**Kick-off: hot-swap fan tray for a two-unit router**

A router maker needs a replaceable fan tray module. Its customers, telecom operators, can't shut a router down when a fan fails. A technician must change the tray from the front aisle while the router runs. We expect 4,000 a year. It is a mid-priced product: cost counts, but reliability comes first.

**Targets**
- Swapped by hand, without tools, loose parts or moved cables; cannot go in upside down.
- At most 60 N to insert or withdraw, 1.2 kg, and 40 mm standing out from its front plate.
- Carries 425 W away at an air rise of 15 K, with one fan stopped and inlet air at 0 to 40 °C.
- Air crosses the slot sideways and serves cards lying 25 to 370 mm behind the router's face.
- Runs continuously on 12 V ±10%, at most 4 A.
- Speed control and fault reports over the router's two-wire bus; a status lamp in front.
- Earth connects before power; the front opening is closed against radio leakage; all plastics V-0.

**Fixed by the router** (heights from the slot's floor, widths from its outlet-side wall, depths from the router's face)
- Room for the front plate: 88.9 high, 58 wide.
- Slot mouth: 85.6 high, 45.2 wide.
- Upper guide: a groove for a 1 mm edge, 86 up, the edge's outer face 1.6 inside the wall.
- Two M3 threads, 7.5 and 74.8 up, 2.4 beyond the wall.
- Rear connector: the router maker's blind-mate plug, 12 pins, with a guide pin and a guide socket. Its centre is 43 up and 22.4 inside the wall, its mouth 436.8 deep. The router's half may lie 1 mm off in height or width.

We assemble and test in house. Around us are moulders, die-casters, machinists, sheet-metal and wire shops, platers, painters, circuit-board houses and catalogue suppliers.

## Design

**Air for the whole row of cards**

I start with the air. At 40 °C it weighs about 1.13 kg/m³, so 425 W at a rise of 15 K needs 425 / (1.13 × 1007 × 15) = 0.0249 m³/s, or 24.9 l/s, with one fan dead. It must also reach 345 mm of cards.

One row of 80 mm fans would fit the slot's height. Four of them cover 320 mm, but one failure takes a quarter of the fans and leaves 80 mm of cards without direct air. Two columns of 40 mm fans, 41 apart, take 81 mm of the height. Seven rows at 53 mm reach over 358 mm. That is 14 fans, and a failure costs one fourteenth, plus the air that runs back through the stopped fan. The 13 mm between rows holds the fan plugs and half of the board's fixings.

A 40 × 28 motor of 2.82 W, at 9,400 rpm, should move about 7 l/s in free air, so 14 give 98 l/s. The router's passages will take most of that, and this margin is what I spend on them.

**A spine instead of a box**

The tray has to slide on the slot's floor and in a 1 mm groove above. I fold one 1 mm galvanised sheet into an angle: an 86 mm panel with a window for each fan, and a 43 mm runner on which the tray stands. The panel's free edge runs in the groove. The rear corners are chamfered as lead-ins.

A closed box would be stiffer. A second side wall of 42 × 420 mm adds 0.14 kg, which takes the tray from 1.10 to 1.24 kg, over the limit. Sheet of 1.5 mm would add about 0.16 kg and fail too. So I keep the open angle and accept some droop; the air leak on its open side has still to be sealed.

The same sheet forms the front wall, a wing and a lower lip. With the panel and runner they make a collar of 84 × 42 mm that enters the slot's mouth. The lip ends in a 30° ramp. Six shallow ribs stiffen the panel between the rows. A turret punch and press brake suit 4,000 a year, and one window tool makes all 14 windows. Cut edges stay without zinc, which I accept indoors.

**The pull at the front**

The front wall hangs from the panel's bend and isn't joined to the runner. A 1.5 mm corner bracket, spot-welded to both, closes that corner. I take the tray's weight at half its length, 210 mm behind the plate, so holding it level by the handle puts 1.10 × 9.81 × 0.21 = 2.3 N·m into the front. With the tray on edge the handle's feet, 39 mm apart, share this as a pair of 58 N forces. Held flat, each 6 mm leg bends at about 57 MPa round its tapped hole, low for steel.

The handle is a bent bar whose feet pass through the face plate and stand on the front wall. Two M3 screws from behind engage 4.9 mm. The 87 × 56 × 1.2 mm face plate is laser-cut, welded on and painted in front. Its ears carry two bought captive thumbscrews, which advance 4 mm in eight turns.

**Earthing the mouth**

The collar leaves 1.6 mm to the slot's walls on three sides. Spring stainless finger strips 0.05 mm thick stand 2.4 mm high and are pressed down 0.8 mm. The one on the wing also presses the runner onto the floor, which closes the fourth side. They hook into slots in the sheet. Their long rear hooks reach 2.1 mm under the web, because I estimate that the pressed arch spreads by 1.65 mm.

**One board instead of a harness**

Fourteen fans with four wires each would mean 56 wires along the tray. I let a 1.6 mm circuit board carry the fans as well as the current. It has an opening for each fan and lies 5 mm inside the panel on clinched standoffs. Each fan plugs in just behind itself and has its own fuse, so a shorted fan doesn't take the others down for good. Four controllers set the speeds and count the tachometer pulses. From switch-on they hold the fans to 9,400 rpm at most, whatever the supply voltage. Two lamps under the board's front shine through a moulded polycarbonate light pipe to the plate.

The rear connector can't sit on this board. Its centre is 13.2 mm below the board's underside, and it has to follow the router's half. It goes on a small control board behind the last fans, hung on three shoulder screws from 17 mm spacers. The 4 mm shoulders leave a 1.6 mm board 1.2 mm of play each way from its middle, and the slots give 1.2 mm each way along the slot's height. Twelve loose wires link the boards. They and the motors' leads are insulated with V-0 ETFE. This board also holds the main fuse, hot-swap switch, bus buffer, identity memory and temperature sensor.

**56,000 fans a year**

Complete catalogue fans are the alternative. At 56,000 a year I can justify moulds for our own frame, impeller and finger guard round a bought motor. This gives me a 6 mm flange that takes thread-forming screws through the board, and a lead channel at the outlet. I keep the usual 40 mm square with holes on 32 mm. All three mouldings are glass-filled PBT, V-0. The frame's mould needs two slides for its waist. The impeller's needs none, because its five blades don't overlap. The blade tips run about 0.5 to 0.65 mm from the bore.

The fans still turn as the tray is drawn out, and I can't leave it to the technician to wait. At the outlet the vanes leave gaps of only 7.6 mm, but an open inlet would let a finger onto the blades. So each inlet has a guard: two rings on a cross 2 mm deep, with gaps of 3.3 mm over the blades and 7.5 mm over the hub. A push of 10 N at its middle should bend the cross by 0.8 mm, and the hub is 1.5 mm away. Four pegs are glued into the holes of the inlet flange; their hold needs a pull test.

**Putting it together**

Face plate and bracket are welded to the carrier and the front is painted. Standoffs and captive screws are clinched in, then the handle goes on while its screws can be reached, and the finger strips are hooked in. Each fan is built and balanced by itself, and then gets its guard. The light pipe is staked to the soldered fan board. Fans are screwed on from front to rear, each plugged in before the next row blocks the way. The finished deck slides forward into the collar and up onto its standoffs. The front standoffs are 16 mm behind the plate's face, so their 7 mm washers clear the first fans by 1 mm. The control board comes last.

**Check against the brief**

- Swap by hand, no loose parts or moved cables: met. The guide pin and socket prevent upside-down insertion.
- Force of 60 N: to be tested, with fingers and connector together.
- Mass: to be weighed. It is 1.10 kg by calculation, of which the 14 fan guards take 0.02 kg, or 1.2 g each.
- Standing out: met, 30.3 mm to the handle's outside.
- 425 W with one fan stopped: missed by my estimate; to be mended, then tested at 10.8 V. At 9,200 rpm and without guards I estimate 25 l/s against the 24.9 needed. Motors wound for 12 V would run about a tenth slower at 10.8 V and give 22.5 l/s, so ours are wound to reach their speed at 10.8 V. A guard blocks about a fifth of the ring that the blades sweep. At 1.9 l/s a fan, this should cost 1.6 Pa of the 87 Pa or so that the fan then gives, or 1.8%. Pressure rises with the square of speed, so 9,400 rpm adds 4.4%. That makes about 25.3 l/s, which still leaves no real margin: 0.4 l/s, before any air runs back. The 87 Pa can drive air at √(2 × 87 / 1.13) = 12 m/s, so a leak of 0.3 cm² uses this up, and a stopped fan leaves far more than that open. Each fan needs a backflow flap and the deck a seal to the panel all round, as the 1 mm gap along the runner leaks too. Neither is in the model yet, and the flow must then be worked out again.
- Cards from 25 to 370 mm: met. The fans' bores span 20.7 to 375.9 mm behind the router's face, though the 15.8 mm from one row's bores to the next gets no direct stream.
- Supply: missed so far, as the controllers that must keep it under 4 A aren't drawn yet; then to be tested. The fans take 14 × 2.82 = 39.5 W and the boards about 1 W. These 40.5 W are 3.4 A at 12 V and 3.75 A at 10.8 V, close to the limit of 4 A. As power rises with the cube of speed, only 2% more speed is left; if the guards take more than that, the motors must also be more efficient. Unheld, the fans would draw 3.75 × (12 / 10.8)² = 4.6 A at 12 V and 3.75 × (13.2 / 10.8)² = 5.6 A at 13.2 V, which is why the controllers must hold their speed from switch-on.
- Continuous running: ball bearings; life to be tested.
- Bus and lamp: missed so far. The bus pins and the light pipe are provided, but the boards' circuits aren't drawn yet. The controllers, fuses, bus buffer, hot-swap switch, identity memory, temperature sensor and lamps have still to be worked out, and then tested.
- Earth first: met. Ground pins are 1.5 mm longer than supply pins, and the enable pin is 1.5 mm shorter still.
- Radio leakage: to be tested. The long strips cover only 51.8 mm of their sides.
- V-0 plastics: met. The moulded plastics and the wires' insulation are V-0. Plain polyester would miss it at the 14 hub covers, so these discs of 0.05 g each are cut from V-0 polyimide film, which costs more.
- Router interfaces: met for the plate (87 × 56 mm in 88.9 × 58), guides (panel edge 86 mm up, 1.6 inside the wall) and thumbscrews (7.5 and 74.8 mm up, 2.4 beyond the wall); to be tested for the connector. It floats 1.2 mm against the 1 mm asked, which leaves only 0.2 mm for the tray's own errors. These must be added up before release; if they come to more, the shoulders and slots must grow.
- Cost: not costed.

Some weak spots remain. Air can leak back round the board's edges until they have their seal. Held flat by its handle, the tray should droop about 3 mm. During insertion the slot drags the strips forward, and their front hooks reach only 0.6 mm under the web, less than the 0.9 mm or more that their slots let the spreading arch push them forward. These hooks must be redrawn with a longer reach, and then their hold needs a test.

design.py (build123d, millimetres) builds the pieces and their assembly, and ends with product, the parts list, where each made piece names the folder of its shop programs. Its other words: bodies: what moves as one, the first standing still; joins: how the copies of a body hold; joints: a tree, each at 0 in the pose drawn; flexible: thin and springy; stops: copies that meet at the end of a range; springs: their two ends; cables: drawn only; order: each copy with the way it comes from, and how far; show: about six seconds of the product at work; stands: false if it is held, hung or bolted down; mounted: what a wall, door or bench holds; set: formed after fitting; slack: loose by nature, but captive; hosted: borne by the machine named in part_of; part_of: the larger machine; yearly: how many are made in a year; spec: the ratings, loads, sizes and flows of such a product; tools: tool points with their payload. Part 1 of 2:

FILE: design.py
"""Hot-swap router fan tray: fourteen 40 mm fans on a circuit board under a windowed steel carrier."""
from math import cos, radians, sin, tan

from build123d import *


# Face plate; its front is y = 0 and its lower edge z = 0
PLATE_W, PLATE_H, PLATE_T, PLATE_R = 87, 56, 1.2, 1.5
NOTCH_W, NOTCH_H = 47, 5.5
THUMB_AT = [(-35.5, 49), (31.8, 49)]  # x, z; the right one sits further in than the left
LAMP_Z, LAMP_HOLE = 27, 5.2
HANDLE_D, HANDLE_SPAN, HANDLE_Z, HANDLE_REACH, HANDLE_R = 6, 39, 20, 28.5, 8.5
HANDLE_AT, HANDLE_HOLE = [(side * HANDLE_SPAN / 2, HANDLE_Z) for side in (-1, 1)], 7
HANDLE_TAP, HANDLE_DRILL = 6.5, 9  # M3 in both feet

# Carrier: windowed panel, runner, front wall, right wing and lower lip from one sheet
SHEET_T, BEND_R = 1, 1
PANEL_W, PANEL_END, PANEL_Z, PANEL_CHAMFER = 86, 424, 45, 2
RUNNER_Z0, RUNNER_CHAMFER = 2, 6  # the left edge is folded down as the spine, on which the tray stands in the router
COLLAR_W, COLLAR_END, COLLAR_Z0, WING_Z1 = 82, 19, 3, 42
LIP_W, LIP_RELIEF = 60, 2  # the lower lip closes the fourth side of the slot
RAMP_L, RAMP_ANGLE = 4, 30  # the lip's end leads it into the slot
NECK_W, RELIEF = 76, 0.5  # width of the panel's bend; how far reliefs reach past a bend
BEND_OUT, WALL_BACK = BEND_R + SHEET_T, PLATE_T + SHEET_T
PANEL_START = PLATE_T + BEND_OUT + RELIEF
WINDOW_W, WINDOW_L, WINDOW_D = 37, 38, 41.2
RIB_L, RIB_W, RIB_H = 29, 6, 1
M3, M3_CORE, M3_CLEAR = 3, 2.5, 3.4
SHORT_SCREW, LONG_SCREW, WASHER_D, WASHER_T = 5, 8, 7, 0.6  # pan screws with captive conical washers

# Fans: 40 x 40 x 28 with holes on the standard 32 mm square
FAN, FAN_H, FAN_HOLES, FAN_HOLE, FAN_R = 40, 28, 32, 3.5, 3
ROWS, ROW_PITCH, COLUMN_PITCH, FIRST_ROW = 7, 53, 41, 40.5
ROW_Y = [FIRST_ROW + i * ROW_PITCH for i in range(ROWS)]
GAP_Y = [y + ROW_PITCH / 2 for y in ROW_Y]
FANS = [(side * COLUMN_PITCH / 2, y) for y in ROW_Y for side in (-1, 1)]
FAN_CORNERS = [(-FAN_HOLES / 2, FAN_HOLES / 2), (FAN_HOLES / 2, -FAN_HOLES / 2)]
FAN_SCREWS = [(x + dx, y + dy) for x, y in FANS for dx, dy in FAN_CORNERS]
FAN_SCREW_L, FAN_SCREW_PITCH, FAN_PILOT = 8, 1.34, 2.55  # thread-forming, for glass-filled plastics
HEADER_DY, LEAD_PITCH, HEADER_H, PLUG_H = 29.5, 2, 6, 8  # four-pin header behind each fan
HEADERS = [(x, y + HEADER_DY) for x, y in FANS]

# One fan; depths from its outlet face, which lies on the board
BARREL_D, BORE_D, HUB_D, OUTLET_FLANGE, INLET_FLANGE, DRAFT = 39.8, 37.2, 22, 6, 3, 0.6
VANES, VANE_H, STRUT_ANGLE, COVER_D, COVER_T = 7, 5, 115, 20, 0.1
VANE_T = 1.1
LEAD_D, LEAD_W, LEAD_DEPTH, NOTCH_DRAFT = 0.9, 2.2, 3, 4  # open channel for the leads
SLOT_START, CHANNEL_START, CLIP_L, CLIP_T = 7, 16.5, 2, 1  # radii along the strut; the clip holds the leads down
CORE_OUT_R, CORE_OUT_D, CORE_OUT_H = 21, 2.4, 4.5  # pockets that core the outlet flange's corners
HUB_WALL, HUB_DRAFT, BASE_H, BOSS_H, WELL_D, WELL_H = 1.4, 1, 6.5, 5.2, 6.4, 2  # the motor's screw lies in a well under the cover
SPIGOT_D, SPIGOT_FLAT, SPIGOT_PLAY, SPIGOT_TAP, DRIVER_Z = 8, 3.4, 0.1, 4.5, -5.5  # the keyed foot of the motor's bearing tube
GATE_Y, GATE_D, GATE_H, GATE_POCKET, GATE_SINK = -6.5, 2, 0.4, 4, 0.5  # the gate's vestige is sunk under the cover
MOTOR_SEAT = -WELL_H - HUB_WALL
IMPELLER_D, IMPELLER_TOP, IMPELLER_NOSE, BLADES, BLADE_T = 36.4, -7.5, -26.5, 5, 1.2
LEADING_Z, TRAILING_Z, CHORD_RATIO, CAMBER = -23, -9.5, 0.5, 0.8
CUP_D, GLUE_PLAY = 19, 0.05  # the motor's rotor cup, bonded into the impeller over its whole length
GUARD_RINGS, GUARD_T, GUARD_H, SPOKE_H = (30, 21), 1.2, 1.6, 2  # the finger guard on the inlet face
GUARD_LUG_D, GUARD_PEG_D, GUARD_PEG_H = 6, 3.3, 2.5

# Standoffs and boards
STANDOFF_D, STANDOFF_AF, STANDOFF_H, STANDOFF_TAP, STANDOFF_DRILL = 5.4, 6.4, 6, 3.2, 4.6
CLINCH = 0.1  # how much a clinch part's serrations exceed its hole
POST_X, FRONT_POST, REAR_POST = 35, 16, 417
SPACERS = [(-POST_X, REAR_POST), (POST_X, REAR_POST), (0, GAP_Y[-1])]
POSTS = [(x, y) for y in (FRONT_POST, *GAP_Y[1::2]) for x in (-POST_X, POST_X)] + [(0, REAR_POST)]
STANDOFFS = POSTS + SPACERS
PCB_T, PCB_R = 1.6, 1
BOARD_W, BOARD_START, BOARD_END, NOSE_W, NOSE_END = 82, 5, 422.5, 78, 21  # set back from the steel all round
OPENING_W, LOBE_R = 36, 3.9
BOARD_TOP = PANEL_Z - STANDOFF_H
BOARD_Z = BOARD_TOP - PCB_T

# Control board under the blank rear end. It floats on three shoulder screws, across in its slots and up along the shoulders
CONTROL_W, CONTROL_START = 80, 380
SPACER_AF, SPACER_H, SPACER_STUD, SPACER_TAP = 5.5, 17, 4.5, 8
SHOULDER_D, SHOULDER_L, SHOULDER_THREAD, FLOAT_SLOT = 4, 4, 5, 4.3
FLOAT = (SHOULDER_L - PCB_T) / 2
SPACER_END = BOARD_Z - SPACER_H
CONTROL_TOP = SPACER_END - FLOAT  # in the middle of its float, as when mated
CONTROL_Z = CONTROL_TOP - PCB_T
PIN_PITCH, PIN_COLUMNS, PIN = 2.54, 6, 0.64
LINK_AT = [(-22, 396), (27, 406.5)]  # headers on fan board and control board, with twelve loose wires between them

# Corner bracket: backs the handle's feet and leads their moment into the runner
BRACKET_T, BRACKET_R, BRACKET_X1, BRACKET_Z0, BRACKET_HOLE = 1.5, 1.5, 38, 6, 4
BRACKET_X0, BRACKET_BACK = SHEET_T - PANEL_W / 2, WALL_BACK + BRACKET_T

# Rear face: the router maker's own blind-mate plug, one unit with its guide socket and guide pin
PLUG_Y, PLUG_W, REAR_H, PLUG_BACK, PLUG_OUT, PLUG_DEPTH = 418, 21, 10, 4, 14, 7
GUIDE_W, GUIDE_Y, GUIDE_OUT, GUIDE_PIN_OUT = 8, 414, 10, 20
GUIDE_PEG_D, GUIDE_PEG_HOLE, GUIDE_PEG_DY, GUIDE_TAP = 2, 2.2, 6.5, 7.5
TENON, TENON_L, TENON_H, TENON_Y = 1.2, 12, 5, 424  # the housing is keyed into both guides
GUIDES = [(side * (PLUG_W + GUIDE_W) / 2, GUIDE_Y) for side in (-1, 1)]

# Finger strips: every second finger hooks through a pair of slots. The long rear hook stays under the web when the arch is pressed; the front one snaps in
FINGER_PITCH, SLIT, LONG_FINGERS, SHORT_FINGERS = 4.75, 0.45, 11, 7
STRIP_Y, SLOT_L, SLOT_WEB = 9.9, 5.6, 7
SLOT_W, HOOK_L = {-1: 1.2, 1: 2.5}, {-1: 0.6, 1: 2.1}  # front and rear
STRIP_T, CREST_R, HOOK_R, SLOPE, SLOPE_L, RAIL_W = 0.05, 3.5, 0.2, 50, 1.5, 0.7
WING_MID = (COLLAR_Z0 + WING_Z1) / 2
LONG_SEATS = [Location((0, STRIP_Y, PANEL_Z)), Location((0, STRIP_Y, COLLAR_Z0), (0, 180, 0))]
SHORT_SEAT = Location((COLLAR_W / 2, STRIP_Y, WING_MID), (0, 90, 0))  # it presses the runner onto the slot's floor

# Light pipe, from the lamps under the board to the hole in the plate
PIPE_D, PIPE_R, LED_Y, LED_GAP = 4.4, 6, 13.5, 1.4
PIPE_HOLE, PIPE_GAP = 6, 0.5  # room round it in the wall, and behind the plate
PEG_D, PEG_HOLE, PEG_SPAN, FOOT_D, STAKE_D, STAKE_H = 2, 2.2, 9.6, 3.2, 4, 0.75
PEGS = [(0, LED_Y + side * PEG_SPAN / 2) for side in (-1, 1)]

# Captive thumbscrew for the router's ISO M3 x 0.5 threads; heights from the plate's face
FERRULE_HOLE, FERRULE_D, FERRULE_H, FERRULE_LIP = 5.6, 7, 5.6, 0.4
THUMB_TRAVEL, THUMB_PITCH, THUMB_HEAD_D, THUMB_TOP = 4, 0.5, 6, 11.8
CAP_D, CAP_Z0, CAP_RIBS = 10.5, 4.7, 36
SPRING_D, SPRING_WIRE, SPRING_SEAT = 4.6, 0.4, 0.3
HEAD_Z = FERRULE_H + THUMB_TRAVEL

UP = (Align.CENTER, Align.CENTER, Align.MIN)
DOWN = (Align.CENTER, Align.CENTER, Align.MAX)


def polar(radius, angle):
    return radius * cos(radians(angle)), radius * sin(radians(angle))


def row(count, pitch):
    """Evenly spaced places about zero."""
    return [(i - (count - 1) / 2) * pitch for i in range(count)]


def pins(pitch):
    """The places of a connector's two rows of pins."""
    return [(x, y) for x in row(PIN_COLUMNS, pitch) for y in row(2, pitch)]


def hooks(fingers):
    return row(fingers, FINGER_PITCH)[::2]


def slot_y(side):
    return side * (SLOT_WEB + SLOT_W[side]) / 2


def window(width):
    """A circle with four flats."""
    with BuildSketch() as shape:
        Circle(WINDOW_D / 2)
        Rectangle(width, WINDOW_L, mode=Mode.INTERSECT)
    return shape.sketch


def sheet_section(*corners, thickness=SHEET_T, radius=BEND_R):
    """Section of a bent sheet along its middle line."""
    with BuildSketch() as section:
        with BuildLine():
            FilletPolyline(*corners, radius=radius + thickness / 2)
        trace(line_width=thickness)
    return section.sketch


def cross_recess(top, span):
    with BuildPart() as recess:
        with Locations((0, 0, top)):
            Box(span, span / 4, span, align=DOWN)
            Box(span / 4, span, span, align=DOWN)
            Cone(span / 6, span / 2, span / 2, align=DOWN, mode=Mode.INTERSECT)
    return recess.part


def wall_holes(screw_hole):
    """For the handle's screws and the light pipe."""
    with BuildSketch(Plane.XZ) as holes:
        with Locations(HANDLE_AT):
            Circle(screw_hole / 2)
        with Locations((0, LAMP_Z)):
            Circle(PIPE_HOLE / 2)
    return holes.sketch


def make_carrier():
    half = SHEET_T / 2
    wall_y, wing_x, runner_x = PLATE_T + half, COLLAR_W / 2 - half, half - PANEL_W / 2
    lip_z, lip_top = COLLAR_Z0 + half, COLLAR_Z0 + BEND_OUT + RELIEF
    run, rise = polar(RAMP_L, RAMP_ANGLE)
    with BuildPart() as carrier:
        # panel and runner, with lead-ins at their rear corners
        with BuildSketch(Plane.XZ.offset(-PANEL_START)):
            add(sheet_section((runner_x, RUNNER_Z0), (runner_x, PANEL_Z - half), (PANEL_W / 2, PANEL_Z - half)))
        extrude(amount=PANEL_START - PANEL_END)
        chamfer(carrier.edges().filter_by(Axis.X).group_by(Axis.Y)[-1].sort_by(Axis.Z)[0], RUNNER_CHAMFER)
        chamfer(carrier.edges().filter_by(Axis.Z).group_by(Axis.Y)[-1].sort_by(Axis.X)[-1], PANEL_CHAMFER)
        # the panel's bend
        with BuildSketch(Plane.YZ):
            add(sheet_section((wall_y, WING_MID), (wall_y, PANEL_Z - half), (COLLAR_END, PANEL_Z - half)))
        extrude(amount=NECK_W / 2, both=True)
        # front wall and wing
        with BuildSketch(Plane.XY.offset(COLLAR_Z0)):
            add(sheet_section((-COLLAR_W / 2, wall_y), (wing_x, wall_y), (wing_x, COLLAR_END)))
        extrude(amount=WING_Z1 - COLLAR_Z0)
        with Locations((0, wall_y, lip_top)):
            Box(LIP_W + 2 * LIP_RELIEF, SHEET_T, lip_top, align=DOWN, mode=Mode.SUBTRACT)
        # lower lip and its ramp
        with BuildSketch(Plane.YZ):
            add(sheet_section((wall_y, WING_MID), (wall_y, lip_z), (COLLAR_END, lip_z), (COLLAR_END + run, lip_z + rise)))
        extrude(amount=LIP_W / 2, both=True)
        # sunk ribs between the rows
        for level, mode in ((PANEL_Z - SHEET_T, Mode.ADD), (PANEL_Z, Mode.SUBTRACT)):
            with BuildSketch(Plane.XY.offset(level)):
                with Locations([(0, y) for y in GAP_Y[:-1]]):
                    SlotOverall(RIB_L, RIB_W)
            extrude(amount=-RIB_H, taper=45, mode=mode)
        # windows and standoff holes
        with BuildSketch(Plane.XY.offset(PANEL_Z)):
            with Locations(FANS):
                add(window(WINDOW_W))
            with Locations(STANDOFFS):
                Circle(STANDOFF_D / 2)
        extrude(amount=-SHEET_T, mode=Mode.SUBTRACT)
        # slots for the finger strips
        for seats, fingers in ((LONG_SEATS, LONG_FINGERS), (SHORT_SEAT, SHORT_FINGERS)):
            for side, width in SLOT_W.items():
                with Locations(seats), Locations([(x, slot_y(side)) for x in hooks(fingers)]):
                    Box(SLOT_L, width, SHEET_T, align=DOWN, mode=Mode.SUBTRACT)
        extrude(wall_holes(M3_CLEAR), amount=-WALL_BACK, mode=Mode.SUBTRACT)
    return carrier.part


def make_corner_bracket():
    leg_x, leg_y = BRACKET_X0 + BRACKET_T / 2, WALL_BACK + BRACKET_T / 2
    with BuildPart() as bracket:
        with BuildSketch(Plane.XY.offset(BRACKET_Z0)):
            add(sheet_section((leg_x, COLLAR_END), (leg_x, leg_y), (BRACKET_X1, leg_y), thickness=BRACKET_T, radius=BRACKET_R))
        extrude(amount=WING_Z1 - BRACKET_Z0)
        fillet(bracket.edges().filter_by(Axis.X).group_by(Axis.Y)[-1] + bracket.edges().filter_by(Axis.Y).group_by(Axis.X)[-1], PLATE_R)
        extrude(wall_holes(BRACKET_HOLE), amount=-BRACKET_BACK, mode=Mode.SUBTRACT)
    return bracket.part


def make_face_plate():
    """Lies flat; z = 0 is its back."""
    with BuildPart() as plate:
        with BuildSketch() as blank:
            Rectangle(PLATE_W, PLATE_H, align=(Align.CENTER, Align.MIN))
            with Locations((0, PLATE_H)):
                Rectangle(NOTCH_W, 2 * NOTCH_H, mode=Mode.SUBTRACT)
            fillet(blank.vertices(), PLATE_R)
        extrude(amount=PLATE_T)
        with Locations(THUMB_AT):
            Hole(FERRULE_HOLE / 2)
        with Locations(HANDLE_AT):
            Hole(HANDLE_HOLE / 2)
        with Locations((0, LAMP_Z)):
            Hole(LAMP_HOLE / 2)
    return plate.part


def make_handle():
    """Its feet stand on y = 0."""
    left, right = row(2, HANDLE_SPAN)
    with BuildPart() as handle:
        with BuildLine():
            FilletPolyline((left, 0), (left, -HANDLE_REACH), (right, -HANDLE_REACH), (right, 0), radius=HANDLE_R)
        with BuildSketch(Plane.XZ), Locations((left, 0)):
            Circle(HANDLE_D / 2)
        sweep()
        with Locations([Location((x, 0, 0), (-90, 0, 0)) for x in (left, right)]):
            CounterBoreHole(M3_CORE / 2, M3 / 2, HANDLE_TAP, HANDLE_DRILL)
    return handle.part


# The strip's middle line: crest, slope down to the sheet, knee, leg through the slot, hook under the web
CREST_MID, HOOK_MID = CREST_R + STRIP_T / 2, HOOK_R + STRIP_T / 2
CREST_Z = CREST_MID - CREST_R * cos(radians(SLOPE)) + (SLOPE_L - STRIP_T) * sin(radians(SLOPE))
LEG_L = SHEET_T - HOOK_R - STRIP_T * sin(radians(SLOPE)) - HOOK_R * cos(radians(SLOPE))


def make_finger_strip(fingers):
    """Along x; z = 0 is the face of the sheet that it hooks into."""
    width = FINGER_PITCH - SLIT
    with BuildPart() as strip:
        with BuildSketch(Plane.YZ):
            with BuildLine():
                crest = JernArc((0, CREST_Z), (1, 0), CREST_MID, -SLOPE)
                slope = PolarLine(crest @ 1, SLOPE_L, -SLOPE)
                knee = JernArc(slope @ 1, slope % 1, HOOK_MID, SLOPE - 90)
                leg = PolarLine(knee @ 1, LEG_L, -90)
                heel = JernArc(leg @ 1, leg % 1, HOOK_MID, -90)
                PolarLine(heel @ 1, HOOK_L[-1], 180)
            trace(line_width=STRIP_T)
        extrude(amount=(fingers * FINGER_PITCH - SLIT) / 2, both=True)
        # the rail's edge stands on the sheet between the hooks
        edge = slope @ 1 - (slope % 1) * STRIP_T
        along = Plane((0, edge.X, edge.Y), x_dir=(1, 0, 0), z_dir=(0, *polar(1, -SLOPE)))
        with Locations(along), Locations([(x, 0) for x in row(fingers, FINGER_PITCH)[1::2]]):
            Box(2 * FINGER_PITCH - width, 6 * SHEET_T, 2 * SHEET_T, align=UP, mode=Mode.SUBTRACT)
        # slits from rail to rail
        with Locations(along.offset(-RAIL_W)), Locations([(x, 0) for x in row(fingers - 1, FINGER_PITCH)]):
            Box(SLIT, 2 * CREST_R, 2 * CREST_R, align=DOWN, mode=Mode.SUBTRACT)
        mirror(about=Plane.XZ)
        with Locations([(x, (heel @ 1).X, (heel @ 1).Y) for x in hooks(fingers)]):
            Box(width, HOOK_L[1], STRIP_T, align=(Align.CENTER, Align.MAX, Align.CENTER))
    return strip.part


def make_light_pipe(staked=True):
    """z = 0 is the board's underside. As moulded, each peg is longer by the volume of its head."""
    drop = LAMP_Z - BOARD_Z
    with BuildPart() as pipe:
        with BuildLine(Plane.YZ):
            FilletPolyline((PLATE_T + PIPE_GAP, drop), (LED_Y, drop), (LED_Y, -LED_GAP), radius=PIPE_R)
        with BuildSketch(Plane.XY.offset(-LED_GAP)), Locations((0, LED_Y)):
            Circle(PIPE_D / 2)
        sweep()
        # bridge with two feet, whose pegs are heat-staked over the board
        with Locations(Location((0, LED_Y, -LED_GAP - FOOT_D / 2), (90, 0, 0))):
            Cylinder(PEG_D / 2, PEG_SPAN)
        with Locations(PEGS):
            Cylinder(FOOT_D / 2, LED_GAP + FOOT_D, align=DOWN)
            Cylinder(PEG_D / 2, PCB_T, align=UP)
        head_d = STAKE_D if staked else PEG_D
        with Locations([(x, y, PCB_T) for x, y in PEGS]):
            Cylinder(head_d / 2, STAKE_H * (STAKE_D / head_d) ** 2, align=UP)
    return pipe.part


def make_fan_board():
    with BuildSketch() as opening:
        add(window(OPENING_W))
        with Locations(FAN_CORNERS):
            Circle(LOBE_R, mode=Mode.SUBTRACT)
        fillet(opening.vertices(), PCB_R)
    with BuildPart() as board:
        with BuildSketch() as outline:
            with Locations((0, BOARD_END)):
                Rectangle(BOARD_W, BOARD_END - NOSE_END, align=(Align.CENTER, Align.MAX))
                Rectangle(NOSE_W, BOARD_END - BOARD_START, align=(Align.CENTER, Align.MAX))
            fillet(outline.vertices(), PCB_R)
            with Locations(FANS):
                add(opening.sketch, mode=Mode.SUBTRACT)
        extrude(amount=PCB_T)
        for places, d in ((STANDOFFS + FAN_SCREWS, M3_CLEAR), (PEGS, PEG_HOLE)):
            with Locations(places):
                Hole(d / 2)
    return board.part


def make_control_board():
    with BuildPart() as board:
        with BuildSketch():
            with Locations((0, PANEL_END)):
                RectangleRounded(CONTROL_W, PANEL_END - CONTROL_START, PCB_R, align=(Align.CENTER, Align.MAX))
            with Locations(SPACERS):
                SlotOverall(SHOULDER_D + 2 * FLOAT, FLOAT_SLOT, mode=Mode.SUBTRACT)
        extrude(amount=PCB_T)
        with Locations(GUIDES):
            Hole(M3_CLEAR / 2)
        with Locations([(x, y + GUIDE_PEG_DY) for x, y in GUIDES]):
            Hole(GUIDE_PEG_HOLE / 2)
    return board.part


def drafted(d, top, bottom, draft):
    """A round of diameter d at its top that widens downward by the draft, or narrows if that is negative."""
    with BuildPart() as cone, Locations((0, 0, top)):
        Cone(d / 2 + (top - bottom) * tan(radians(draft)), d / 2, top - bottom, align=DOWN)
    return cone.part


def waist(reach):
    """The room round a fan's barrel between its flanges, opening toward both sides."""
    top, bottom, rise = -OUTLET_FLANGE, INLET_FLANGE - FAN_H, reach * tan(radians(DRAFT))
    with BuildPart() as room:
        with BuildSketch(Plane.XZ):
            Polygon((0, bottom), (reach, bottom - rise), (reach, top + rise), (0, top), (-reach, top + rise), (-reach, bottom - rise), align=None)
        extrude(amount=reach, both=True)
        Hole(BARREL_D / 2)
    return room.part

def on_strut(z):
    """x runs outward along the strut that carries a fan's leads."""
    return Plane.XY.offset(z).rotated((0, 0, STRUT_ANGLE))


def lead_channel():
    """Open toward the outlet, along the strut and through the flange."""
    with BuildPart() as channel:
        with BuildSketch(on_strut(-LEAD_DEPTH)), Locations((CHANNEL_START - 0.3, 0)):
            Rectangle(FAN / 3, LEAD_W, align=(Align.MIN, Align.CENTER))
        extrude(amount=LEAD_DEPTH, taper=-NOTCH_DRAFT)
    return channel.part


def wells():
    """The room for the motor's screw and for the gate, under the hub cover."""
    with BuildPart() as room:
        Cylinder(WELL_D / 2, WELL_H, align=DOWN)
        Cylinder(M3_CLEAR / 2, -MOTOR_SEAT, align=DOWN)
        add(Pos(0, GATE_Y) * drafted(GATE_POCKET, 0, -GATE_SINK, -NOTCH_DRAFT))
    return room.part


def spigot(play):
    """Section of the motor's foot; its flat turns the leads toward the strut."""
    with BuildSketch() as section:
        Circle((SPIGOT_D + play) / 2)
        with Locations((SPIGOT_FLAT + play / 2, 0)):
            Rectangle(SPIGOT_D, SPIGOT_D, align=(Align.MIN, Align.CENTER), mode=Mode.SUBTRACT)
    return section.sketch

def make_fan_frame():
    inner, outer, side_y = HUB_D / 2 - 0.6, BORE_D / 2 + 0.6, LEAD_W / 2 + HUB_WALL
    spine = polar(inner, -28), polar((inner + outer) / 2, -21), polar(outer, -8)
    with BuildSketch() as vane:
        with BuildLine():
            curve = ThreePointArc(*spine)
        SlotArc(curve, VANE_T)
    with BuildPart() as frame:
        with BuildSketch(Plane.XY.offset(-OUTLET_FLANGE)) as square:
            RectangleRounded(FAN, FAN, FAN_R)
        extrude(amount=OUTLET_FLANGE, taper=DRAFT)
        extrude(square.sketch, amount=OUTLET_FLANGE - FAN_H)
        add(waist(FAN), mode=Mode.SUBTRACT)
        add(drafted(BORE_D, 0, -FAN_H, DRAFT), mode=Mode.SUBTRACT)
        with Locations(FAN_CORNERS):
            Hole(FAN_PILOT / 2)
        with Locations([(x, -y) for x, y in FAN_CORNERS]):
            Hole(FAN_HOLE / 2)
        with Locations([(x, y, -FAN_H / 2) for x, y in FAN_CORNERS]):
            Cylinder(FAN_HOLE / 2, FAN_H, align=DOWN, mode=Mode.SUBTRACT)
        with Locations([polar(CORE_OUT_R, corner + side * 11) for corner in (45, 135, 225, 315) for side in (-1, 1)]):
            Hole(CORE_OUT_D / 2, CORE_OUT_H)
        # motor base on six curved vanes and the strut, which leaves a gap at the base for laying the leads in
        add(drafted(HUB_D, 0, -BASE_H, -HUB_DRAFT))
        with BuildSketch(on_strut(0)), PolarLocations(0, VANES - 1, start_angle=360 / VANES, angular_range=360 - 360 / VANES):
            add(vane.sketch)
        extrude(amount=-VANE_H, taper=DRAFT)
        with BuildSketch(on_strut(0)):
            Polygon((inner, -side_y), (outer, -side_y), (outer, side_y), (CHANNEL_START, side_y), (CHANNEL_START, 0), (inner, 0), align=None)
        extrude(amount=-LEAD_DEPTH - VANE_T, taper=DRAFT)
        with BuildSketch(on_strut(0)):
            Polygon(*spine, (outer, -side_y / 2), (inner, -side_y / 2), align=None)
        extrude(amount=-HUB_WALL)
        add(drafted(HUB_D - 2 * HUB_WALL, -HUB_WALL, -BASE_H, HUB_DRAFT), mode=Mode.SUBTRACT)
        add(Pos(0, GATE_Y) * drafted(GATE_POCKET, -HUB_WALL, -HUB_WALL - GATE_SINK, -NOTCH_DRAFT))
        # the motor's seat
        add(drafted(SPIGOT_D + 2 * HUB_WALL, -HUB_WALL, -BOSS_H, -HUB_DRAFT))
        with BuildSketch(on_strut(MOTOR_SEAT)):
            add(spigot(SPIGOT_PLAY))
        extrude(amount=-BOSS_H, mode=Mode.SUBTRACT)
        # the leads rise through a slot in the base, pass under a clip and lie in the channel
        with BuildSketch(on_strut(0)), Locations((SLOT_START, 0)):
            Rectangle(CHANNEL_START - SLOT_START, LEAD_W + 0.4, align=(Align.MIN, Align.CENTER))
        extrude(amount=-BASE_H, taper=-HUB_DRAFT, mode=Mode.SUBTRACT)
        with BuildSketch(on_strut(0)), Locations((COVER_D / 2, 0)):
            Rectangle(CLIP_L, LEAD_W, align=(Align.MIN, Align.MAX))
        extrude(amount=-CLIP_T)
        add([lead_channel(), wells()], mode=Mode.SUBTRACT)
        with Locations((0, GATE_Y, -GATE_SINK)):
            Cylinder(GATE_D / 2, GATE_H, align=UP)
    return frame.part


def camber_line(radius):
    """A blade's leading edge, middle and trailing edge on the plane x = radius."""
    half = CHORD_RATIO * radius
    return (-half, LEADING_Z), (0, (LEADING_Z + TRAILING_Z) / 2 - CAMBER), (half, TRAILING_Z)


def under_blades():
    """The room between each blade's middle and the inlet: the hub tapers one way inside it and the other way outside."""
    land, ramp = 0.8, 1
    with BuildPart() as wedge:
        for radius in (HUB_D / 2 - 2.5, IMPELLER_D / 2 + 4):
            lead, middle, trail = camber_line(radius)
            with BuildSketch(Plane.YZ.offset(radius)):
                with BuildLine():
                    ThreePointArc(lead, middle, trail)
                    Polyline(trail, (trail[0] + land, TRAILING_Z), (trail[0] + land + ramp, LEADING_Z), lead)
                make_face()
        loft(ruled=True)
        split(bisect_by=Plane((IMPELLER_D / 2 + 0.5, 0, TRAILING_Z), z_dir=(1, 0, 0.1)), keep=Keep.BOTTOM)
    return PolarLocations(0, BLADES) * wedge.part


def make_impeller():
    floor = IMPELLER_NOSE + HUB_WALL
    with BuildPart() as blade:
        for radius in (HUB_D / 2 - 2.5, IMPELLER_D / 2 + 1):
            with BuildSketch(Plane.YZ.offset(radius)):
                with BuildLine():
                    curve = ThreePointArc(*camber_line(radius))
                SlotArc(curve, BLADE_T)
        loft(ruled=True)
        Cylinder(IMPELLER_D / 2, FAN_H, align=DOWN, mode=Mode.INTERSECT)
    with BuildPart() as impeller:
        add(drafted(HUB_D, IMPELLER_TOP, LEADING_Z, HUB_DRAFT))
        add(under_blades(), mode=Mode.SUBTRACT)
        add(drafted(HUB_D, TRAILING_Z + 1, IMPELLER_NOSE, -HUB_DRAFT))
        fillet(impeller.edges().sort_by(Axis.Z)[0], 1.5)
        with PolarLocations(0, BLADES):
            add(blade.part)
        with BuildSketch(Plane.XY.offset(floor)):
            Circle((CUP_D + GLUE_PLAY) / 2)
        extrude(amount=FAN_H, taper=-DRAFT, mode=Mode.SUBTRACT)
    return impeller.part


def make_finger_guard():
    """Two rings on a cross, with pegs for the holes of the fan's inlet flange."""
    top, bottom = -FAN_H, -FAN_H - GUARD_H
    lug, peg = drafted(GUARD_LUG_D, top, bottom, -DRAFT), drafted(GUARD_PEG_D, top + GUARD_PEG_H, top, DRAFT)
    with BuildPart() as guard:
        for d in GUARD_RINGS:  # the larger first
            add(drafted(d + GUARD_T, top, bottom, -DRAFT))
            add(drafted(d - GUARD_T, top, bottom, DRAFT), mode=Mode.SUBTRACT)
        with BuildSketch(Plane.XY.offset(top)), PolarLocations(0, 2, start_angle=45, angular_range=180):
            Rectangle(FAN_HOLES * 2 ** 0.5, GUARD_T)
        extrude(amount=-SPOKE_H, taper=DRAFT)
        add([Pos(x, y) * piece for x in row(2, FAN_HOLES) for y in row(2, FAN_HOLES) for piece in (lug, peg)])
    return guard.part


# Bought parts


def make_motor_stator():
    """Keyed and tapped foot, round driver board, bearing tube and wound core."""
    with BuildPart() as stator:
        with BuildSketch(on_strut(MOTOR_SEAT)):
            add(spigot(0))
        extrude(amount=DRIVER_Z - MOTOR_SEAT)
        for d, top, length in ((CUP_D - 1, DRIVER_Z, 1), (SPIGOT_D, DRIVER_Z, 16.5), (CUP_D - 5, IMPELLER_TOP - 2, 11)):
            with Locations((0, 0, top)):
                Cylinder(d / 2, length, align=DOWN)
        with Locations((0, 0, MOTOR_SEAT)):
            Hole(M3 / 2, SPIGOT_TAP)
        with Locations((0, 0, MOTOR_SEAT - SPIGOT_TAP - 1)):
            Cylinder(1.02, FAN_H, align=DOWN, mode=Mode.SUBTRACT)
    return stator.part


def make_motor_rotor():
    """Steel cup with its magnet and shaft."""
    floor = IMPELLER_NOSE + HUB_WALL
    with BuildPart() as rotor:
        with Locations((0, 0, floor)):
            Cylinder(CUP_D / 2, IMPELLER_TOP - floor - 0.5, align=UP)
            chamfer(rotor.edges().sort_by(Axis.Z)[0], 0.5)
        with Locations((0, 0, floor + 1)):
            Cylinder(CUP_D / 2 - 2.2, FAN_H, align=UP, mode=Mode.SUBTRACT)
            Cylinder(1, 14.5, align=UP)
    return rotor.part


def make_button_screw():
    with BuildPart() as screw:
        Cylinder(5.7 / 2, 1.65, align=UP)
        fillet(screw.edges().sort_by(Axis.Z)[-1], 1.3)
        Cylinder(M3 / 2, SHORT_SCREW, align=DOWN)
        with Locations((0, 0, 0.6)):
            add(hexagon(2, 2), mode=Mode.SUBTRACT)
    return screw.part


def make_hub_cover():
    with BuildPart() as cover:
        Cylinder(COVER_D / 2, COVER_T, align=UP)
    return cover.part


def make_pan_screw(length, washer_t=0):
    """ISO 7045 head; a captive washer is drawn pressed flat."""
    head_d, head_h = 5.6, 2.4
    with BuildPart() as screw:
        Cylinder(head_d / 2, washer_t + head_h, align=UP)
        fillet(screw.edges().sort_by(Axis.Z)[-1], 0.6 * head_h)
        if washer_t:
            Cylinder(WASHER_D / 2, washer_t, align=UP)
        Cylinder(M3 / 2, length - washer_t, align=DOWN)
        chamfer(screw.edges().sort_by(Axis.Z)[0], 0.35)
        add(cross_recess(washer_t + head_h, head_d / 2), mode=Mode.SUBTRACT)
    return screw.part


def make_shoulder_screw():
    """z = 0 is the end of its shoulder."""
    head_h = 2.4
    with BuildPart() as screw:
        Cylinder(SHOULDER_D / 2, SHOULDER_L, align=UP)
        with Locations((0, 0, SHOULDER_L)):
            Cylinder(WASHER_D / 2, head_h, align=UP)
        fillet(screw.edges().sort_by(Axis.Z)[-1], head_h / 2)
        Cylinder(M3 / 2, SHOULDER_THREAD, align=DOWN)
        add(cross_recess(SHOULDER_L + head_h, M3), mode=Mode.SUBTRACT)
    return screw.part


def hexagon(across_flats, height):
    with BuildPart() as prism:
        with BuildSketch():
            RegularPolygon(across_flats / 2, 6, major_radius=False)
        extrude(amount=height)
    return prism.part


def make_standoff():
    """Self-clinching and blind."""
    with BuildPart() as standoff:
        add(hexagon(STANDOFF_AF, -CLINCH / 2))  # its head sinks into the sheet; only the face is drawn
        Cylinder((STANDOFF_D + CLINCH) / 2, SHEET_T, align=UP)
        Cylinder(STANDOFF_D / 2, STANDOFF_H, align=UP)
        with Locations((0, 0, STANDOFF_H)):
            CounterBoreHole(M3_CORE / 2, M3 / 2, STANDOFF_TAP, STANDOFF_DRILL)
    return standoff.part


def make_spacer():
    with BuildPart() as spacer:
        add(hexagon(SPACER_AF, SPACER_H))
        Cylinder(M3 / 2, SPACER_STUD, align=DOWN)
        with Locations((0, 0, SPACER_H)):
            Hole(M3 / 2, SPACER_TAP)
    return spacer.part


def make_ferrule():
    with BuildPart() as ferrule:
        Cylinder((FERRULE_HOLE + CLINCH) / 2, PLATE_T, align=DOWN)
        Cylinder(FERRULE_D / 2 + 0.5, 0.8, align=UP)
        Cylinder(FERRULE_D / 2, FERRULE_H, align=UP)
        with Locations((0, 0, FERRULE_H)):
            Cylinder(FERRULE_D / 2 + 0.3, FERRULE_LIP, align=DOWN)
            CounterBoreHole(M3_CLEAR / 2, SPRING_D / 2 + 0.2, FERRULE_H - SPRING_SEAT)
    return ferrule.part


def make_thumb_screw():
    with BuildPart() as screw:
        with Locations((0, 0, HEAD_Z)):
            Cylinder(THUMB_HEAD_D / 2, THUMB_TOP - HEAD_Z, align=UP)
            fillet(screw.edges().sort_by(Axis.Z)[-1], 0.3)
            Cylinder(M3 / 2, HEAD_Z + PLATE_T, align=DOWN)
        add(cross_recess(THUMB_TOP, 3.4), mode=Mode.SUBTRACT)
    return screw.part


def make_thumb_cap():
    """Its inturned lip catches under the ferrule's rim."""
    lip = FERRULE_H - FERRULE_LIP
    with BuildPart() as cap:
        with Locations((0, 0, CAP_Z0)):
            Cylinder(CAP_D / 2, THUMB_TOP - 0.3 - CAP_Z0, align=UP)
            fillet(cap.edges().sort_by(Axis.Z)[-1], 1)
            with PolarLocations(CAP_D / 2, CAP_RIBS):
                Box(0.6, 0.4, 4.5, align=UP, mode=Mode.SUBTRACT)
        Hole(THUMB_HEAD_D / 2)
        for radius, z0, z1 in ((0.7, CAP_Z0, lip - 0.3), (0.1, lip - 0.3, lip), (0.4, lip, HEAD_Z)):
            with Locations((0, 0, z0)):
                Cylinder(FERRULE_D / 2 + radius, z1 - z0, align=UP, mode=Mode.SUBTRACT)
    return cap.part


def make_thumb_spring():
    """A coil, drawn as a tube of its fitted length."""
    with BuildPart() as spring:
        Cylinder(SPRING_D / 2, HEAD_Z - SPRING_SEAT, align=UP)
        Hole(SPRING_D / 2 - SPRING_WIRE)
    return spring.part


def make_header(columns, rows):
    """Pins at 2 mm; they are left out, like the rear plug's solder tails."""
    width, depth = columns * LEAD_PITCH + 1.9, 4 + rows / 2
    with BuildPart() as header:
        Box(width, depth, HEADER_H, align=UP)
        with Locations((0, 0, HEADER_H)):
            Box(width - 1, depth - 1, HEADER_H - 1.5, align=DOWN, mode=Mode.SUBTRACT)
    return header.part


def make_plug(columns, rows):
    width, depth = columns * LEAD_PITCH + 1.8, 3.9 + rows / 2
    with BuildPart() as plug:
        with Locations((0, 0, HEADER_H)):
            Box(width - 0.82, depth - 0.9, HEADER_H - 1.5, align=DOWN)  # the locking bumps are drawn as a tight fit
            Box(width, depth, PLUG_H - HEADER_H, align=UP)
    return plug.part


# Ground makes first; the short pins, one of which switches the tray on, make last and break first
PINOUT = ["GND", "GND", "HOST_ALERT", "PRESENT", "HOST_SDA", "HOST_SCL", "VIN", "ENABLE", "VIN", "VIN", "GND", "GND"]
LINK_PINOUT = ["+12V", "GND", "+12V", "PRESENT", "+12V", "ALERT", "+12V", "SDA", "GND", "SCL", "GND", "GND"]


def make_rear_plug():
    """z = 0 is the board's top, y = 0 the middle of its solder pins."""
    mouth = PANEL_END + PLUG_OUT - PLUG_Y
    face = Plane((0, mouth, REAR_H / 2), x_dir=(1, 0, 0), z_dir=(0, 1, 0))
    with BuildPart() as plug:
        with Locations(face):
            Box(PLUG_W, REAR_H, mouth + PLUG_BACK, align=DOWN)
            Box(PLUG_W - 3, REAR_H - 3, PLUG_DEPTH, align=DOWN, mode=Mode.SUBTRACT)
        chamfer(plug.faces().sort_by(Axis.Y)[-1].inner_wires()[0].edges(), 1)
        with Locations((0, TENON_Y - PLUG_Y, REAR_H / 2)):
            Box(PLUG_W + 2 * TENON, TENON_L, TENON_H)
        for place, net in zip(pins(PIN_PITCH), PINOUT):
            with Locations(face.offset(-PLUG_DEPTH)), Locations(place):
                Box(PIN, PIN, {"GND": 6.5, "PRESENT": 3.5, "ENABLE": 3.5}.get(net, 5), align=UP)
    return plug.part


def make_guide(pin):
    """Die-cast end of the rear plug, with a pin or with a funnelled bore; the origin is its screw."""
    end = PANEL_END + GUIDE_OUT - GUIDE_Y
    face = Plane((0, end, REAR_H / 2), x_dir=(1, 0, 0), z_dir=(0, 1, 0))
    with BuildPart() as guide:
        with Locations(face):
            Box(GUIDE_W, REAR_H, end + GUIDE_W / 2, align=DOWN)
            if pin:
                Cylinder(2, GUIDE_PIN_OUT - GUIDE_OUT, align=UP)
                chamfer(guide.faces().sort_by(Axis.Y)[-1].edges(), 1.5)
            else:
                CounterSinkHole(2.1, 3.6, depth=14, counter_sink_angle=90)
        Cylinder(M3 / 2, GUIDE_TAP, align=UP, mode=Mode.SUBTRACT)
        with Locations(((-1 if pin else 1) * GUIDE_W / 2, TENON_Y - GUIDE_Y, REAR_H / 2)):
            Box(2 * TENON, TENON_L, TENON_H, mode=Mode.SUBTRACT)
        with Locations((0, GUIDE_PEG_DY)):
            Cylinder(GUIDE_PEG_D / 2, PCB_T, align=DOWN)
    return guide.part


def facing_front(x, y, z):
    return Location((x, y, z), (90, 0, 0))


def hanging(x, y, z):
    return Location((x, y, z), (180, 0, 0))


if __name__ == "__main__":
    long_strip, frame, impeller, guard = make_finger_strip(LONG_FINGERS), make_fan_frame(), make_impeller(), make_finger_guard()
    stator, rotor, motor_screw, cover = make_motor_stator(), make_motor_rotor(), make_button_screw(), make_hub_cover()
    fan_header, fan_plug, link_header, link_plug = make_header(4, 1), make_plug(4, 1), make_header(PIN_COLUMNS, 2), make_plug(PIN_COLUMNS, 2)
    link_seats = [hanging(*LINK_AT[0], BOARD_Z), Location((*LINK_AT[1], CONTROL_TOP))]
    short_screw, long_screw = make_pan_screw(SHORT_SCREW, WASHER_T), make_pan_screw(LONG_SCREW, WASHER_T)
    fan_screw, shoulder_screw = make_pan_screw(FAN_SCREW_L), make_shoulder_screw()
    standoff, spacer = make_standoff(), make_spacer()
    ferrule, thumb_screw, cap, spring = make_ferrule(), make_thumb_screw(), make_thumb_cap(), make_thumb_spring()
    assembly = Compound(children=[
        Location() * make_carrier(),  # Carrier-1
        facing_front(0, PLATE_T, 0) * make_face_plate(),  # Face plate-1
        Location() * make_corner_bracket(),  # Corner bracket-1
        Location((0, PLATE_T, HANDLE_Z)) * make_handle(),  # Handle-1
        *[Location((x, BRACKET_BACK, z), (-90, 0, 0)) * long_screw for x, z in HANDLE_AT],  # Handle screw
        *[seat * long_strip for seat in LONG_SEATS],  # Long finger strip
        SHORT_SEAT * make_finger_strip(SHORT_FINGERS),  # Short finger strip-1
        *[facing_front(x, 0, z) * ferrule for x, z in THUMB_AT],  # Ferrule
        *[facing_front(x, 0, z) * thumb_screw for x, z in THUMB_AT],  # Thumb screw
        *[facing_front(x, 0, z) * cap for x, z in THUMB_AT],  # Thumb cap
        *[facing_front(x, -SPRING_SEAT, z) * spring for x, z in THUMB_AT],  # Thumb spring
        *[hanging(x, y, PANEL_Z) * standoff for x, y in STANDOFFS],  # Standoff
        Location((0, 0, BOARD_Z)) * make_fan_board(),  # Fan board-1
        Location((0, 0, BOARD_Z)) * make_light_pipe(),  # Light pipe-1
        *[Location((x, y, BOARD_Z)) * frame for x, y in FANS],  # Fan frame
        *[Location((x, y, BOARD_Z)) * impeller for x, y in FANS],  # Impeller
        *[Location((x, y, BOARD_Z)) * stator for x, y in FANS],  # Fan motor
        *[Location((x, y, BOARD_Z)) * rotor for x, y in FANS],  # Motor rotor
        *[Location((x, y, BOARD_Z - WELL_H)) * motor_screw for x, y in FANS],  # Motor screw
        *[Location((x, y, BOARD_Z)) * cover for x, y in FANS],  # Hub cover
        *[Location((x, y, BOARD_Z)) * guard for x, y in FANS],  # Finger guard
        *[Location((x, y, BOARD_TOP)) * fan_screw for x, y in FAN_SCREWS],  # Fan screw
        *[hanging(x, y, BOARD_Z) * fan_header for x, y in HEADERS],  # Fan header
        *[hanging(x, y, BOARD_Z) * fan_plug for x, y in HEADERS],  # Fan plug
        *[seat * link_header for seat in link_seats],  # Link header
        *[seat * link_plug for seat in link_seats],  # Link plug
        *[hanging(x, y, BOARD_Z) * short_screw for x, y in POSTS],  # Board screw
        *[hanging(x, y, BOARD_Z) * spacer for x, y in SPACERS],  # Spacer
        Location((0, 0, CONTROL_Z)) * make_control_board(),  # Control board-1
        Location((0, PLUG_Y, CONTROL_TOP)) * make_rear_plug(),  # Rear connector-1
        Location((*GUIDES[0], CONTROL_TOP)) * make_guide(pin=False),  # Guide socket-1
        Location((*GUIDES[1], CONTROL_TOP)) * make_guide(pin=True),  # Guide pin-1
        *[hanging(x, y, CONTROL_Z) * long_screw for x, y in GUIDES],  # Guide screw
        *[hanging(x, y, SPACER_END) * shoulder_screw for x, y in SPACERS],  # Spacer screw
    ])


def copies(name, places):
    return [f"{name}-{n}" for n in range(1, len(places) + 1)]


def thread(male, d, pitch, z0, z1):
    return {"male": male, "d": d, "pitch": pitch, "from": [0, 0, z0], "to": [0, 0, z1]}


def washer_screw(length):
    return {"bought": f"pan head screw M3x{length}, cross recess, captive conical washer DIN 6900-5, thread lock patch", "material": "steel",
            "finish": "zinc steel", "grams": 0.8, "threads": [thread(True, M3, 0.5, 0, WASHER_T - length)]}


def wire(*through):
    return {"d": LEAD_D, "finish": "black plastic", "through": list(through)}

def leads(x, y):
    """Ground, supply, tachometer and speed wires: from the motor along the channel to the plug."""
    out, wires = [*polar(1, STRUT_ANGLE), 0], []
    for dx, (side, depth) in zip(row(4, LEAD_PITCH), ((0.5, 2.5), (0.5, 1.55), (-0.5, 1.55), (-0.5, 2.5))):
        strut = Location((x, y, BOARD_Z), STRUT_ANGLE)
        pad, clip, edge = (list((strut * Pos(r, side, z)).position)
                           for r, z in ((SLOT_START + depth - 0.9, DRIVER_Z), (HUB_D / 2, -depth), (FAN / 2 + 2.5, -depth)))
        wires.append(wire(["tray", pad, ABOVE], ["tray", clip, out], ["tray", edge, out],
                          ["tray", [x + dx - 6, y + FAN / 2 + 5, BOARD_Z - PLUG_H - 2], BELOW],
                          ["tray", [x + dx, y + HEADER_DY, BOARD_Z - PLUG_H], ABOVE]))
    return wires


def hooked_in(name, seat):
    """A strip's long hook slides under the web; then its front is pressed down until it snaps in."""
    out, pivot = Plane(seat).z_dir, (seat * Pos(0, SLOT_WEB / 2, 0)).position
    return {"put": [name], "turn": {"at": list(pivot), "axis": list(out.cross(Vector(BEHIND))), "angle": 10},
            "path": [[0, HOOK_L[1] + 0.1, 0], list(out * 15)]}


def link():
    """The wires between the boards lie in an S, which leaves the control board free to float."""
    (x0, y0), (x1, y1) = LINK_AT
    return [wire(["tray", [x0 + dx, y0 + dy, BOARD_Z - PLUG_H], BELOW],
                 ["tray", [(x0 + x1) / 2, (y0 + y1) / 2 + dy + dx / 6, (BOARD_Z + CONTROL_TOP) / 2 + dx / 2], [1, 0, 0.4]],
                 ["card", [x1 + dx, y1 + dy, CONTROL_TOP + PLUG_H], BELOW]) for dx, dy in pins(LEAD_PITCH)]


FAN_VOLTS, FAN_WATTS, TRAY_WATTS = 12, 2.82, 40.5

MOTOR_UNIT = f"brushless four-wire motor for fan 40 x 28 {FAN_VOLTS} V {FAN_WATTS} W 15 CFM 125 Pa 9400 rpm, wound to reach this speed at 10.8 V, ball bearings, keyed M3 foot, ETFE leads"
REAR_UNIT = "right-angle blind-mate plug with die-cast 4 mm guide ends, 12 V DC power inlet and signals, 2 x 6, 2.54 mm, 3 A a pin, sequenced pins"
CAPTIVE_UNIT = "captive panel screw M3, self-clinching, spring-loaded, with ribbed cap"
THUMB_TURN = 360 * THUMB_TRAVEL / THUMB_PITCH
FAN_NUMBERS, THUMBS = range(1, len(FANS) + 1), list(enumerate(THUMB_AT, 1))
ABOVE, BELOW, FRONT, BEHIND = [0, 0, 1], [0, 0, -1], [0, -1, 0], [0, 1, 0]
REAR_PLUG = ["Rear connector-1", "Guide socket-1", "Guide pin-1"]
STRIPS = [*copies("Long finger strip", LONG_SEATS), "Short finger strip-1"]
STEEL = "galvanised steel DX51D"

product = {
    "name": "Hot-swap router fan tray",
    "yearly": 4000,
    "part_of": "router",
    "stands": False,
    "mounted": ["Carrier-1", "Face plate-1"],  # the runner and the panel's right edge slide in the router's guides; drawn as seated
    "pieces": {
        "Carrier": {"folder": "carrier", "material": STEEL, "finish": "zinc steel"},
        "Face plate": {"folder": "face_plate", "material": STEEL, "finish": "#8c8a89 paint"},
        "Corner bracket": {"folder": "corner_bracket", "material": STEEL, "finish": "zinc steel"},
        "Handle": {"folder": "handle", "material": "cold-heading steel C10C", "finish": "black paint"},
        # the strips, of temper +C1700, are drawn free; the router's slot presses them down 0.8
        "Long finger strip": {"folder": "long_finger_strip", "material": "stainless spring steel 301", "finish": "nickel", "flexible": True},
        "Short finger strip": {"folder": "short_finger_strip", "material": "stainless spring steel 301", "finish": "nickel", "flexible": True},
        "Light pipe": {"folder": "light_pipe", "material": "PC V0", "finish": "clear", "set": True},
        "Fan board": {"folder": "fan_board", "material": "FR4", "finish": "#1a4a26 plastic"},
        "Control board": {"folder": "control_board", "material": "FR4", "finish": "#1a4a26 plastic"},
        "Fan frame": {"folder": "fan_frame", "material": "PBT-GF30 V0", "finish": "black plastic"},
        "Impeller": {"folder": "impeller", "material": "PBT-GF30 V0", "finish": "black plastic"},
        "Finger guard": {"folder": "finger_guard", "material": "PBT-GF30 V0", "finish": "black plastic"},
        "Fan motor": {"bought": MOTOR_UNIT, "material": "steel", "finish": "blackened steel", "grams": 12,
                      "threads": [thread(False, M3, 0.5, MOTOR_SEAT, MOTOR_SEAT - SPIGOT_TAP)]},
        "Motor rotor": {"bought": MOTOR_UNIT, "material": "steel", "finish": "zinc steel", "grams": 9},
        "Motor screw": {"bought": f"button head socket screw M3x{SHORT_SCREW}, thread lock patch", "material": "steel", "finish": "zinc steel",
                        "grams": 0.5, "threads": [thread(True, M3, 0.5, 0, -SHORT_SCREW)]},
        "Hub cover": {"bought": f"self-adhesive polyimide disc {COVER_D} x {COVER_T}, V-0", "material": "polyimide V0", "finish": "#b87a2c plastic", "grams": 0.05},
        "Fan screw": {"bought": f"thread-forming pan screw for plastics {M3} x {FAN_SCREW_L}, blunt point", "material": "steel", "finish": "zinc steel",
                      "grams": 0.7, "threads": [thread(True, M3, -FAN_SCREW_PITCH, 0, -FAN_SCREW_L)]},
        "Fan header": {"bought": "wire-to-board header, 4 pins, 2 mm, 2 A", "material": "PA6 V0", "finish": "white plastic", "grams": 0.3},
        "Fan plug": {"bought": "crimp plug, 4 pins, 2 mm, 2 A", "material": "PA6 V0", "finish": "white plastic", "grams": 0.3},
        "Link header": {"bought": "wire-to-board header, 2 x 6 pins, 2 mm, 3 A", "material": "PA6 V0", "finish": "white plastic", "grams": 0.6},
        "Link plug": {"bought": "crimp plug, 2 x 6 pins, 2 mm, 3 A", "material": "PA6 V0", "finish": "white plastic", "grams": 0.8},
        "Ferrule": {"bought": CAPTIVE_UNIT, "material": "steel", "finish": "nickel", "grams": 1.2},
        "Thumb screw": {"bought": CAPTIVE_UNIT, "material": "steel", "finish": "zinc steel", "grams": 1.1, "hosted": True,
                        "threads": [thread(True, M3, THUMB_PITCH, 5, -PLATE_T)]},
        "Thumb cap": {"bought": CAPTIVE_UNIT, "material": "PC-ABS V0", "finish": "black plastic", "grams": 0.5},
        "Thumb spring": {"bought": CAPTIVE_UNIT, "material": "stainless steel 304", "finish": "stainless steel", "grams": 0.1},
        "Standoff": {"bought": "self-clinching blind standoff M3 x 6, flush head", "material": "steel", "finish": "zinc steel", "grams": 0.8,
                     "threads": [thread(False, M3, 0.5, STANDOFF_H, STANDOFF_H - STANDOFF_TAP)]},
        "Spacer": {"bought": f"hexagon spacer M3 x {SPACER_H}, male-female, stud {SPACER_STUD} long, thread lock patch", "material": "brass C360",
                   "finish": "nickel", "grams": 3.6,
                   "threads": [thread(True, M3, 0.5, 0, -SPACER_STUD), thread(False, M3, 0.5, SPACER_H, SPACER_H - SPACER_TAP)]},
        "Spacer screw": {"bought": f"shoulder screw M3, shoulder {SHOULDER_D} x {SHOULDER_L}, cross recess, thread lock patch", "material": "steel",
                         "finish": "zinc steel", "grams": 1.2, "threads": [thread(True, M3, 0.5, 0, -SHOULDER_THREAD)]},
        "Board screw": washer_screw(SHORT_SCREW),
        "Handle screw": washer_screw(LONG_SCREW),
        "Guide screw": washer_screw(LONG_SCREW),
        "Rear connector": {"bought": REAR_UNIT, "material": "PBT-GF30 V0", "finish": "dark grey plastic", "grams": 7},
        **{name: {"bought": REAR_UNIT, "material": "zinc", "finish": "nickel", "grams": 12, "threads": [thread(False, M3, 0.5, 0, GUIDE_TAP)]}
           for name in ("Guide socket", "Guide pin")},
    },
    "bodies": {"tray": ["Carrier-1"],
               "card": ["Control board-1", "Link header-2", "Link plug-2", *REAR_PLUG, *copies("Guide screw", GUIDES)],
               **{f"rotor {n}": [f"Impeller-{n}", f"Motor rotor-{n}"] for n in FAN_NUMBERS},
               **{f"knob {n}": [f"Thumb screw-{n}", f"Thumb cap-{n}"] for n, _ in THUMBS}},
    "joins": [["Face plate-1", "Carrier-1", "weld"],  # spot welds through the front wall, on stepped jig pins in the handle's holes
              ["Corner bracket-1", "Carrier-1", "weld"],  # spot welds, four on the front wall and two on the runner
              ["Light pipe-1", "Fan board-1", "stake"],
              ["Link header-1", "Fan board-1", "solder"],
              ["Link header-2", "Control board-1", "solder"],
              ["Rear connector-1", "Control board-1", "solder"],
              # these two are clinched: the sheet flows into a groove under the head
              *[[name, "Carrier-1", "press"] for name in copies("Standoff", STANDOFFS)],
              *[[name, "Face plate-1", "press"] for name in copies("Ferrule", THUMB_AT)],
              *[[name, "Carrier-1", "snap"] for name in STRIPS],
              *[[f"Impeller-{n}", f"Motor rotor-{n}", "glue"] for n in FAN_NUMBERS],
              *[[f"Hub cover-{n}", f"Fan frame-{n}", "glue"] for n in FAN_NUMBERS],
              *[[f"Finger guard-{n}", f"Fan frame-{n}", "glue"] for n in FAN_NUMBERS],
              *[[f"Fan header-{n}", "Fan board-1", "solder"] for n in FAN_NUMBERS],
              # friction locks that unplug
              *[[f"Fan plug-{n}", f"Fan header-{n}", "press"] for n in FAN_NUMBERS],
              *[[f"Link plug-{n}", f"Link header-{n}", "press"] for n in (1, 2)]],
    "joints": [*[{"name": f"fan {n}", "type": "hinge", "on": "tray", "moves": f"rotor {n}", "at": [x, y, BOARD_Z - FAN_H / 2], "axis": BELOW}
                 for n, (x, y) in enumerate(FANS, 1)],
               # the card shifts as well as tilts within its float
               {"name": "float", "type": "ball", "on": "tray", "moves": "card", "at": [*SPACERS[-1], CONTROL_Z + PCB_T / 2], "axis": ABOVE, "slack": True},
               # out of the router's thread a knob spins and slides freely against its spring
               *[{"name": f"thumbscrew {n}", "type": "screw", "on": "tray", "moves": f"knob {n}", "at": [x, 0, z], "axis": BEHIND,
                  "pitch": THUMB_PITCH, "range": [0, THUMB_TURN], "hosted": True} for n, (x, z) in THUMBS]],
    "stops": [{"joint": f"thumbscrew {n}", "at": turn, "between": [f"{piece}-{n}", f"Ferrule-{n}"]}
              for n, _ in THUMBS for turn, piece in ((0, "Thumb cap"), (THUMB_TURN, "Thumb screw"))],
    "springs": [{"copy": f"Thumb spring-{n}", "from": ["tray", [x, -SPRING_SEAT, z]], "to": [f"knob {n}", [x, -HEAD_Z, z]]} for n, (x, z) in THUMBS],
    "cables": [lead for x, y in FANS for lead in leads(x, y)] + link(),
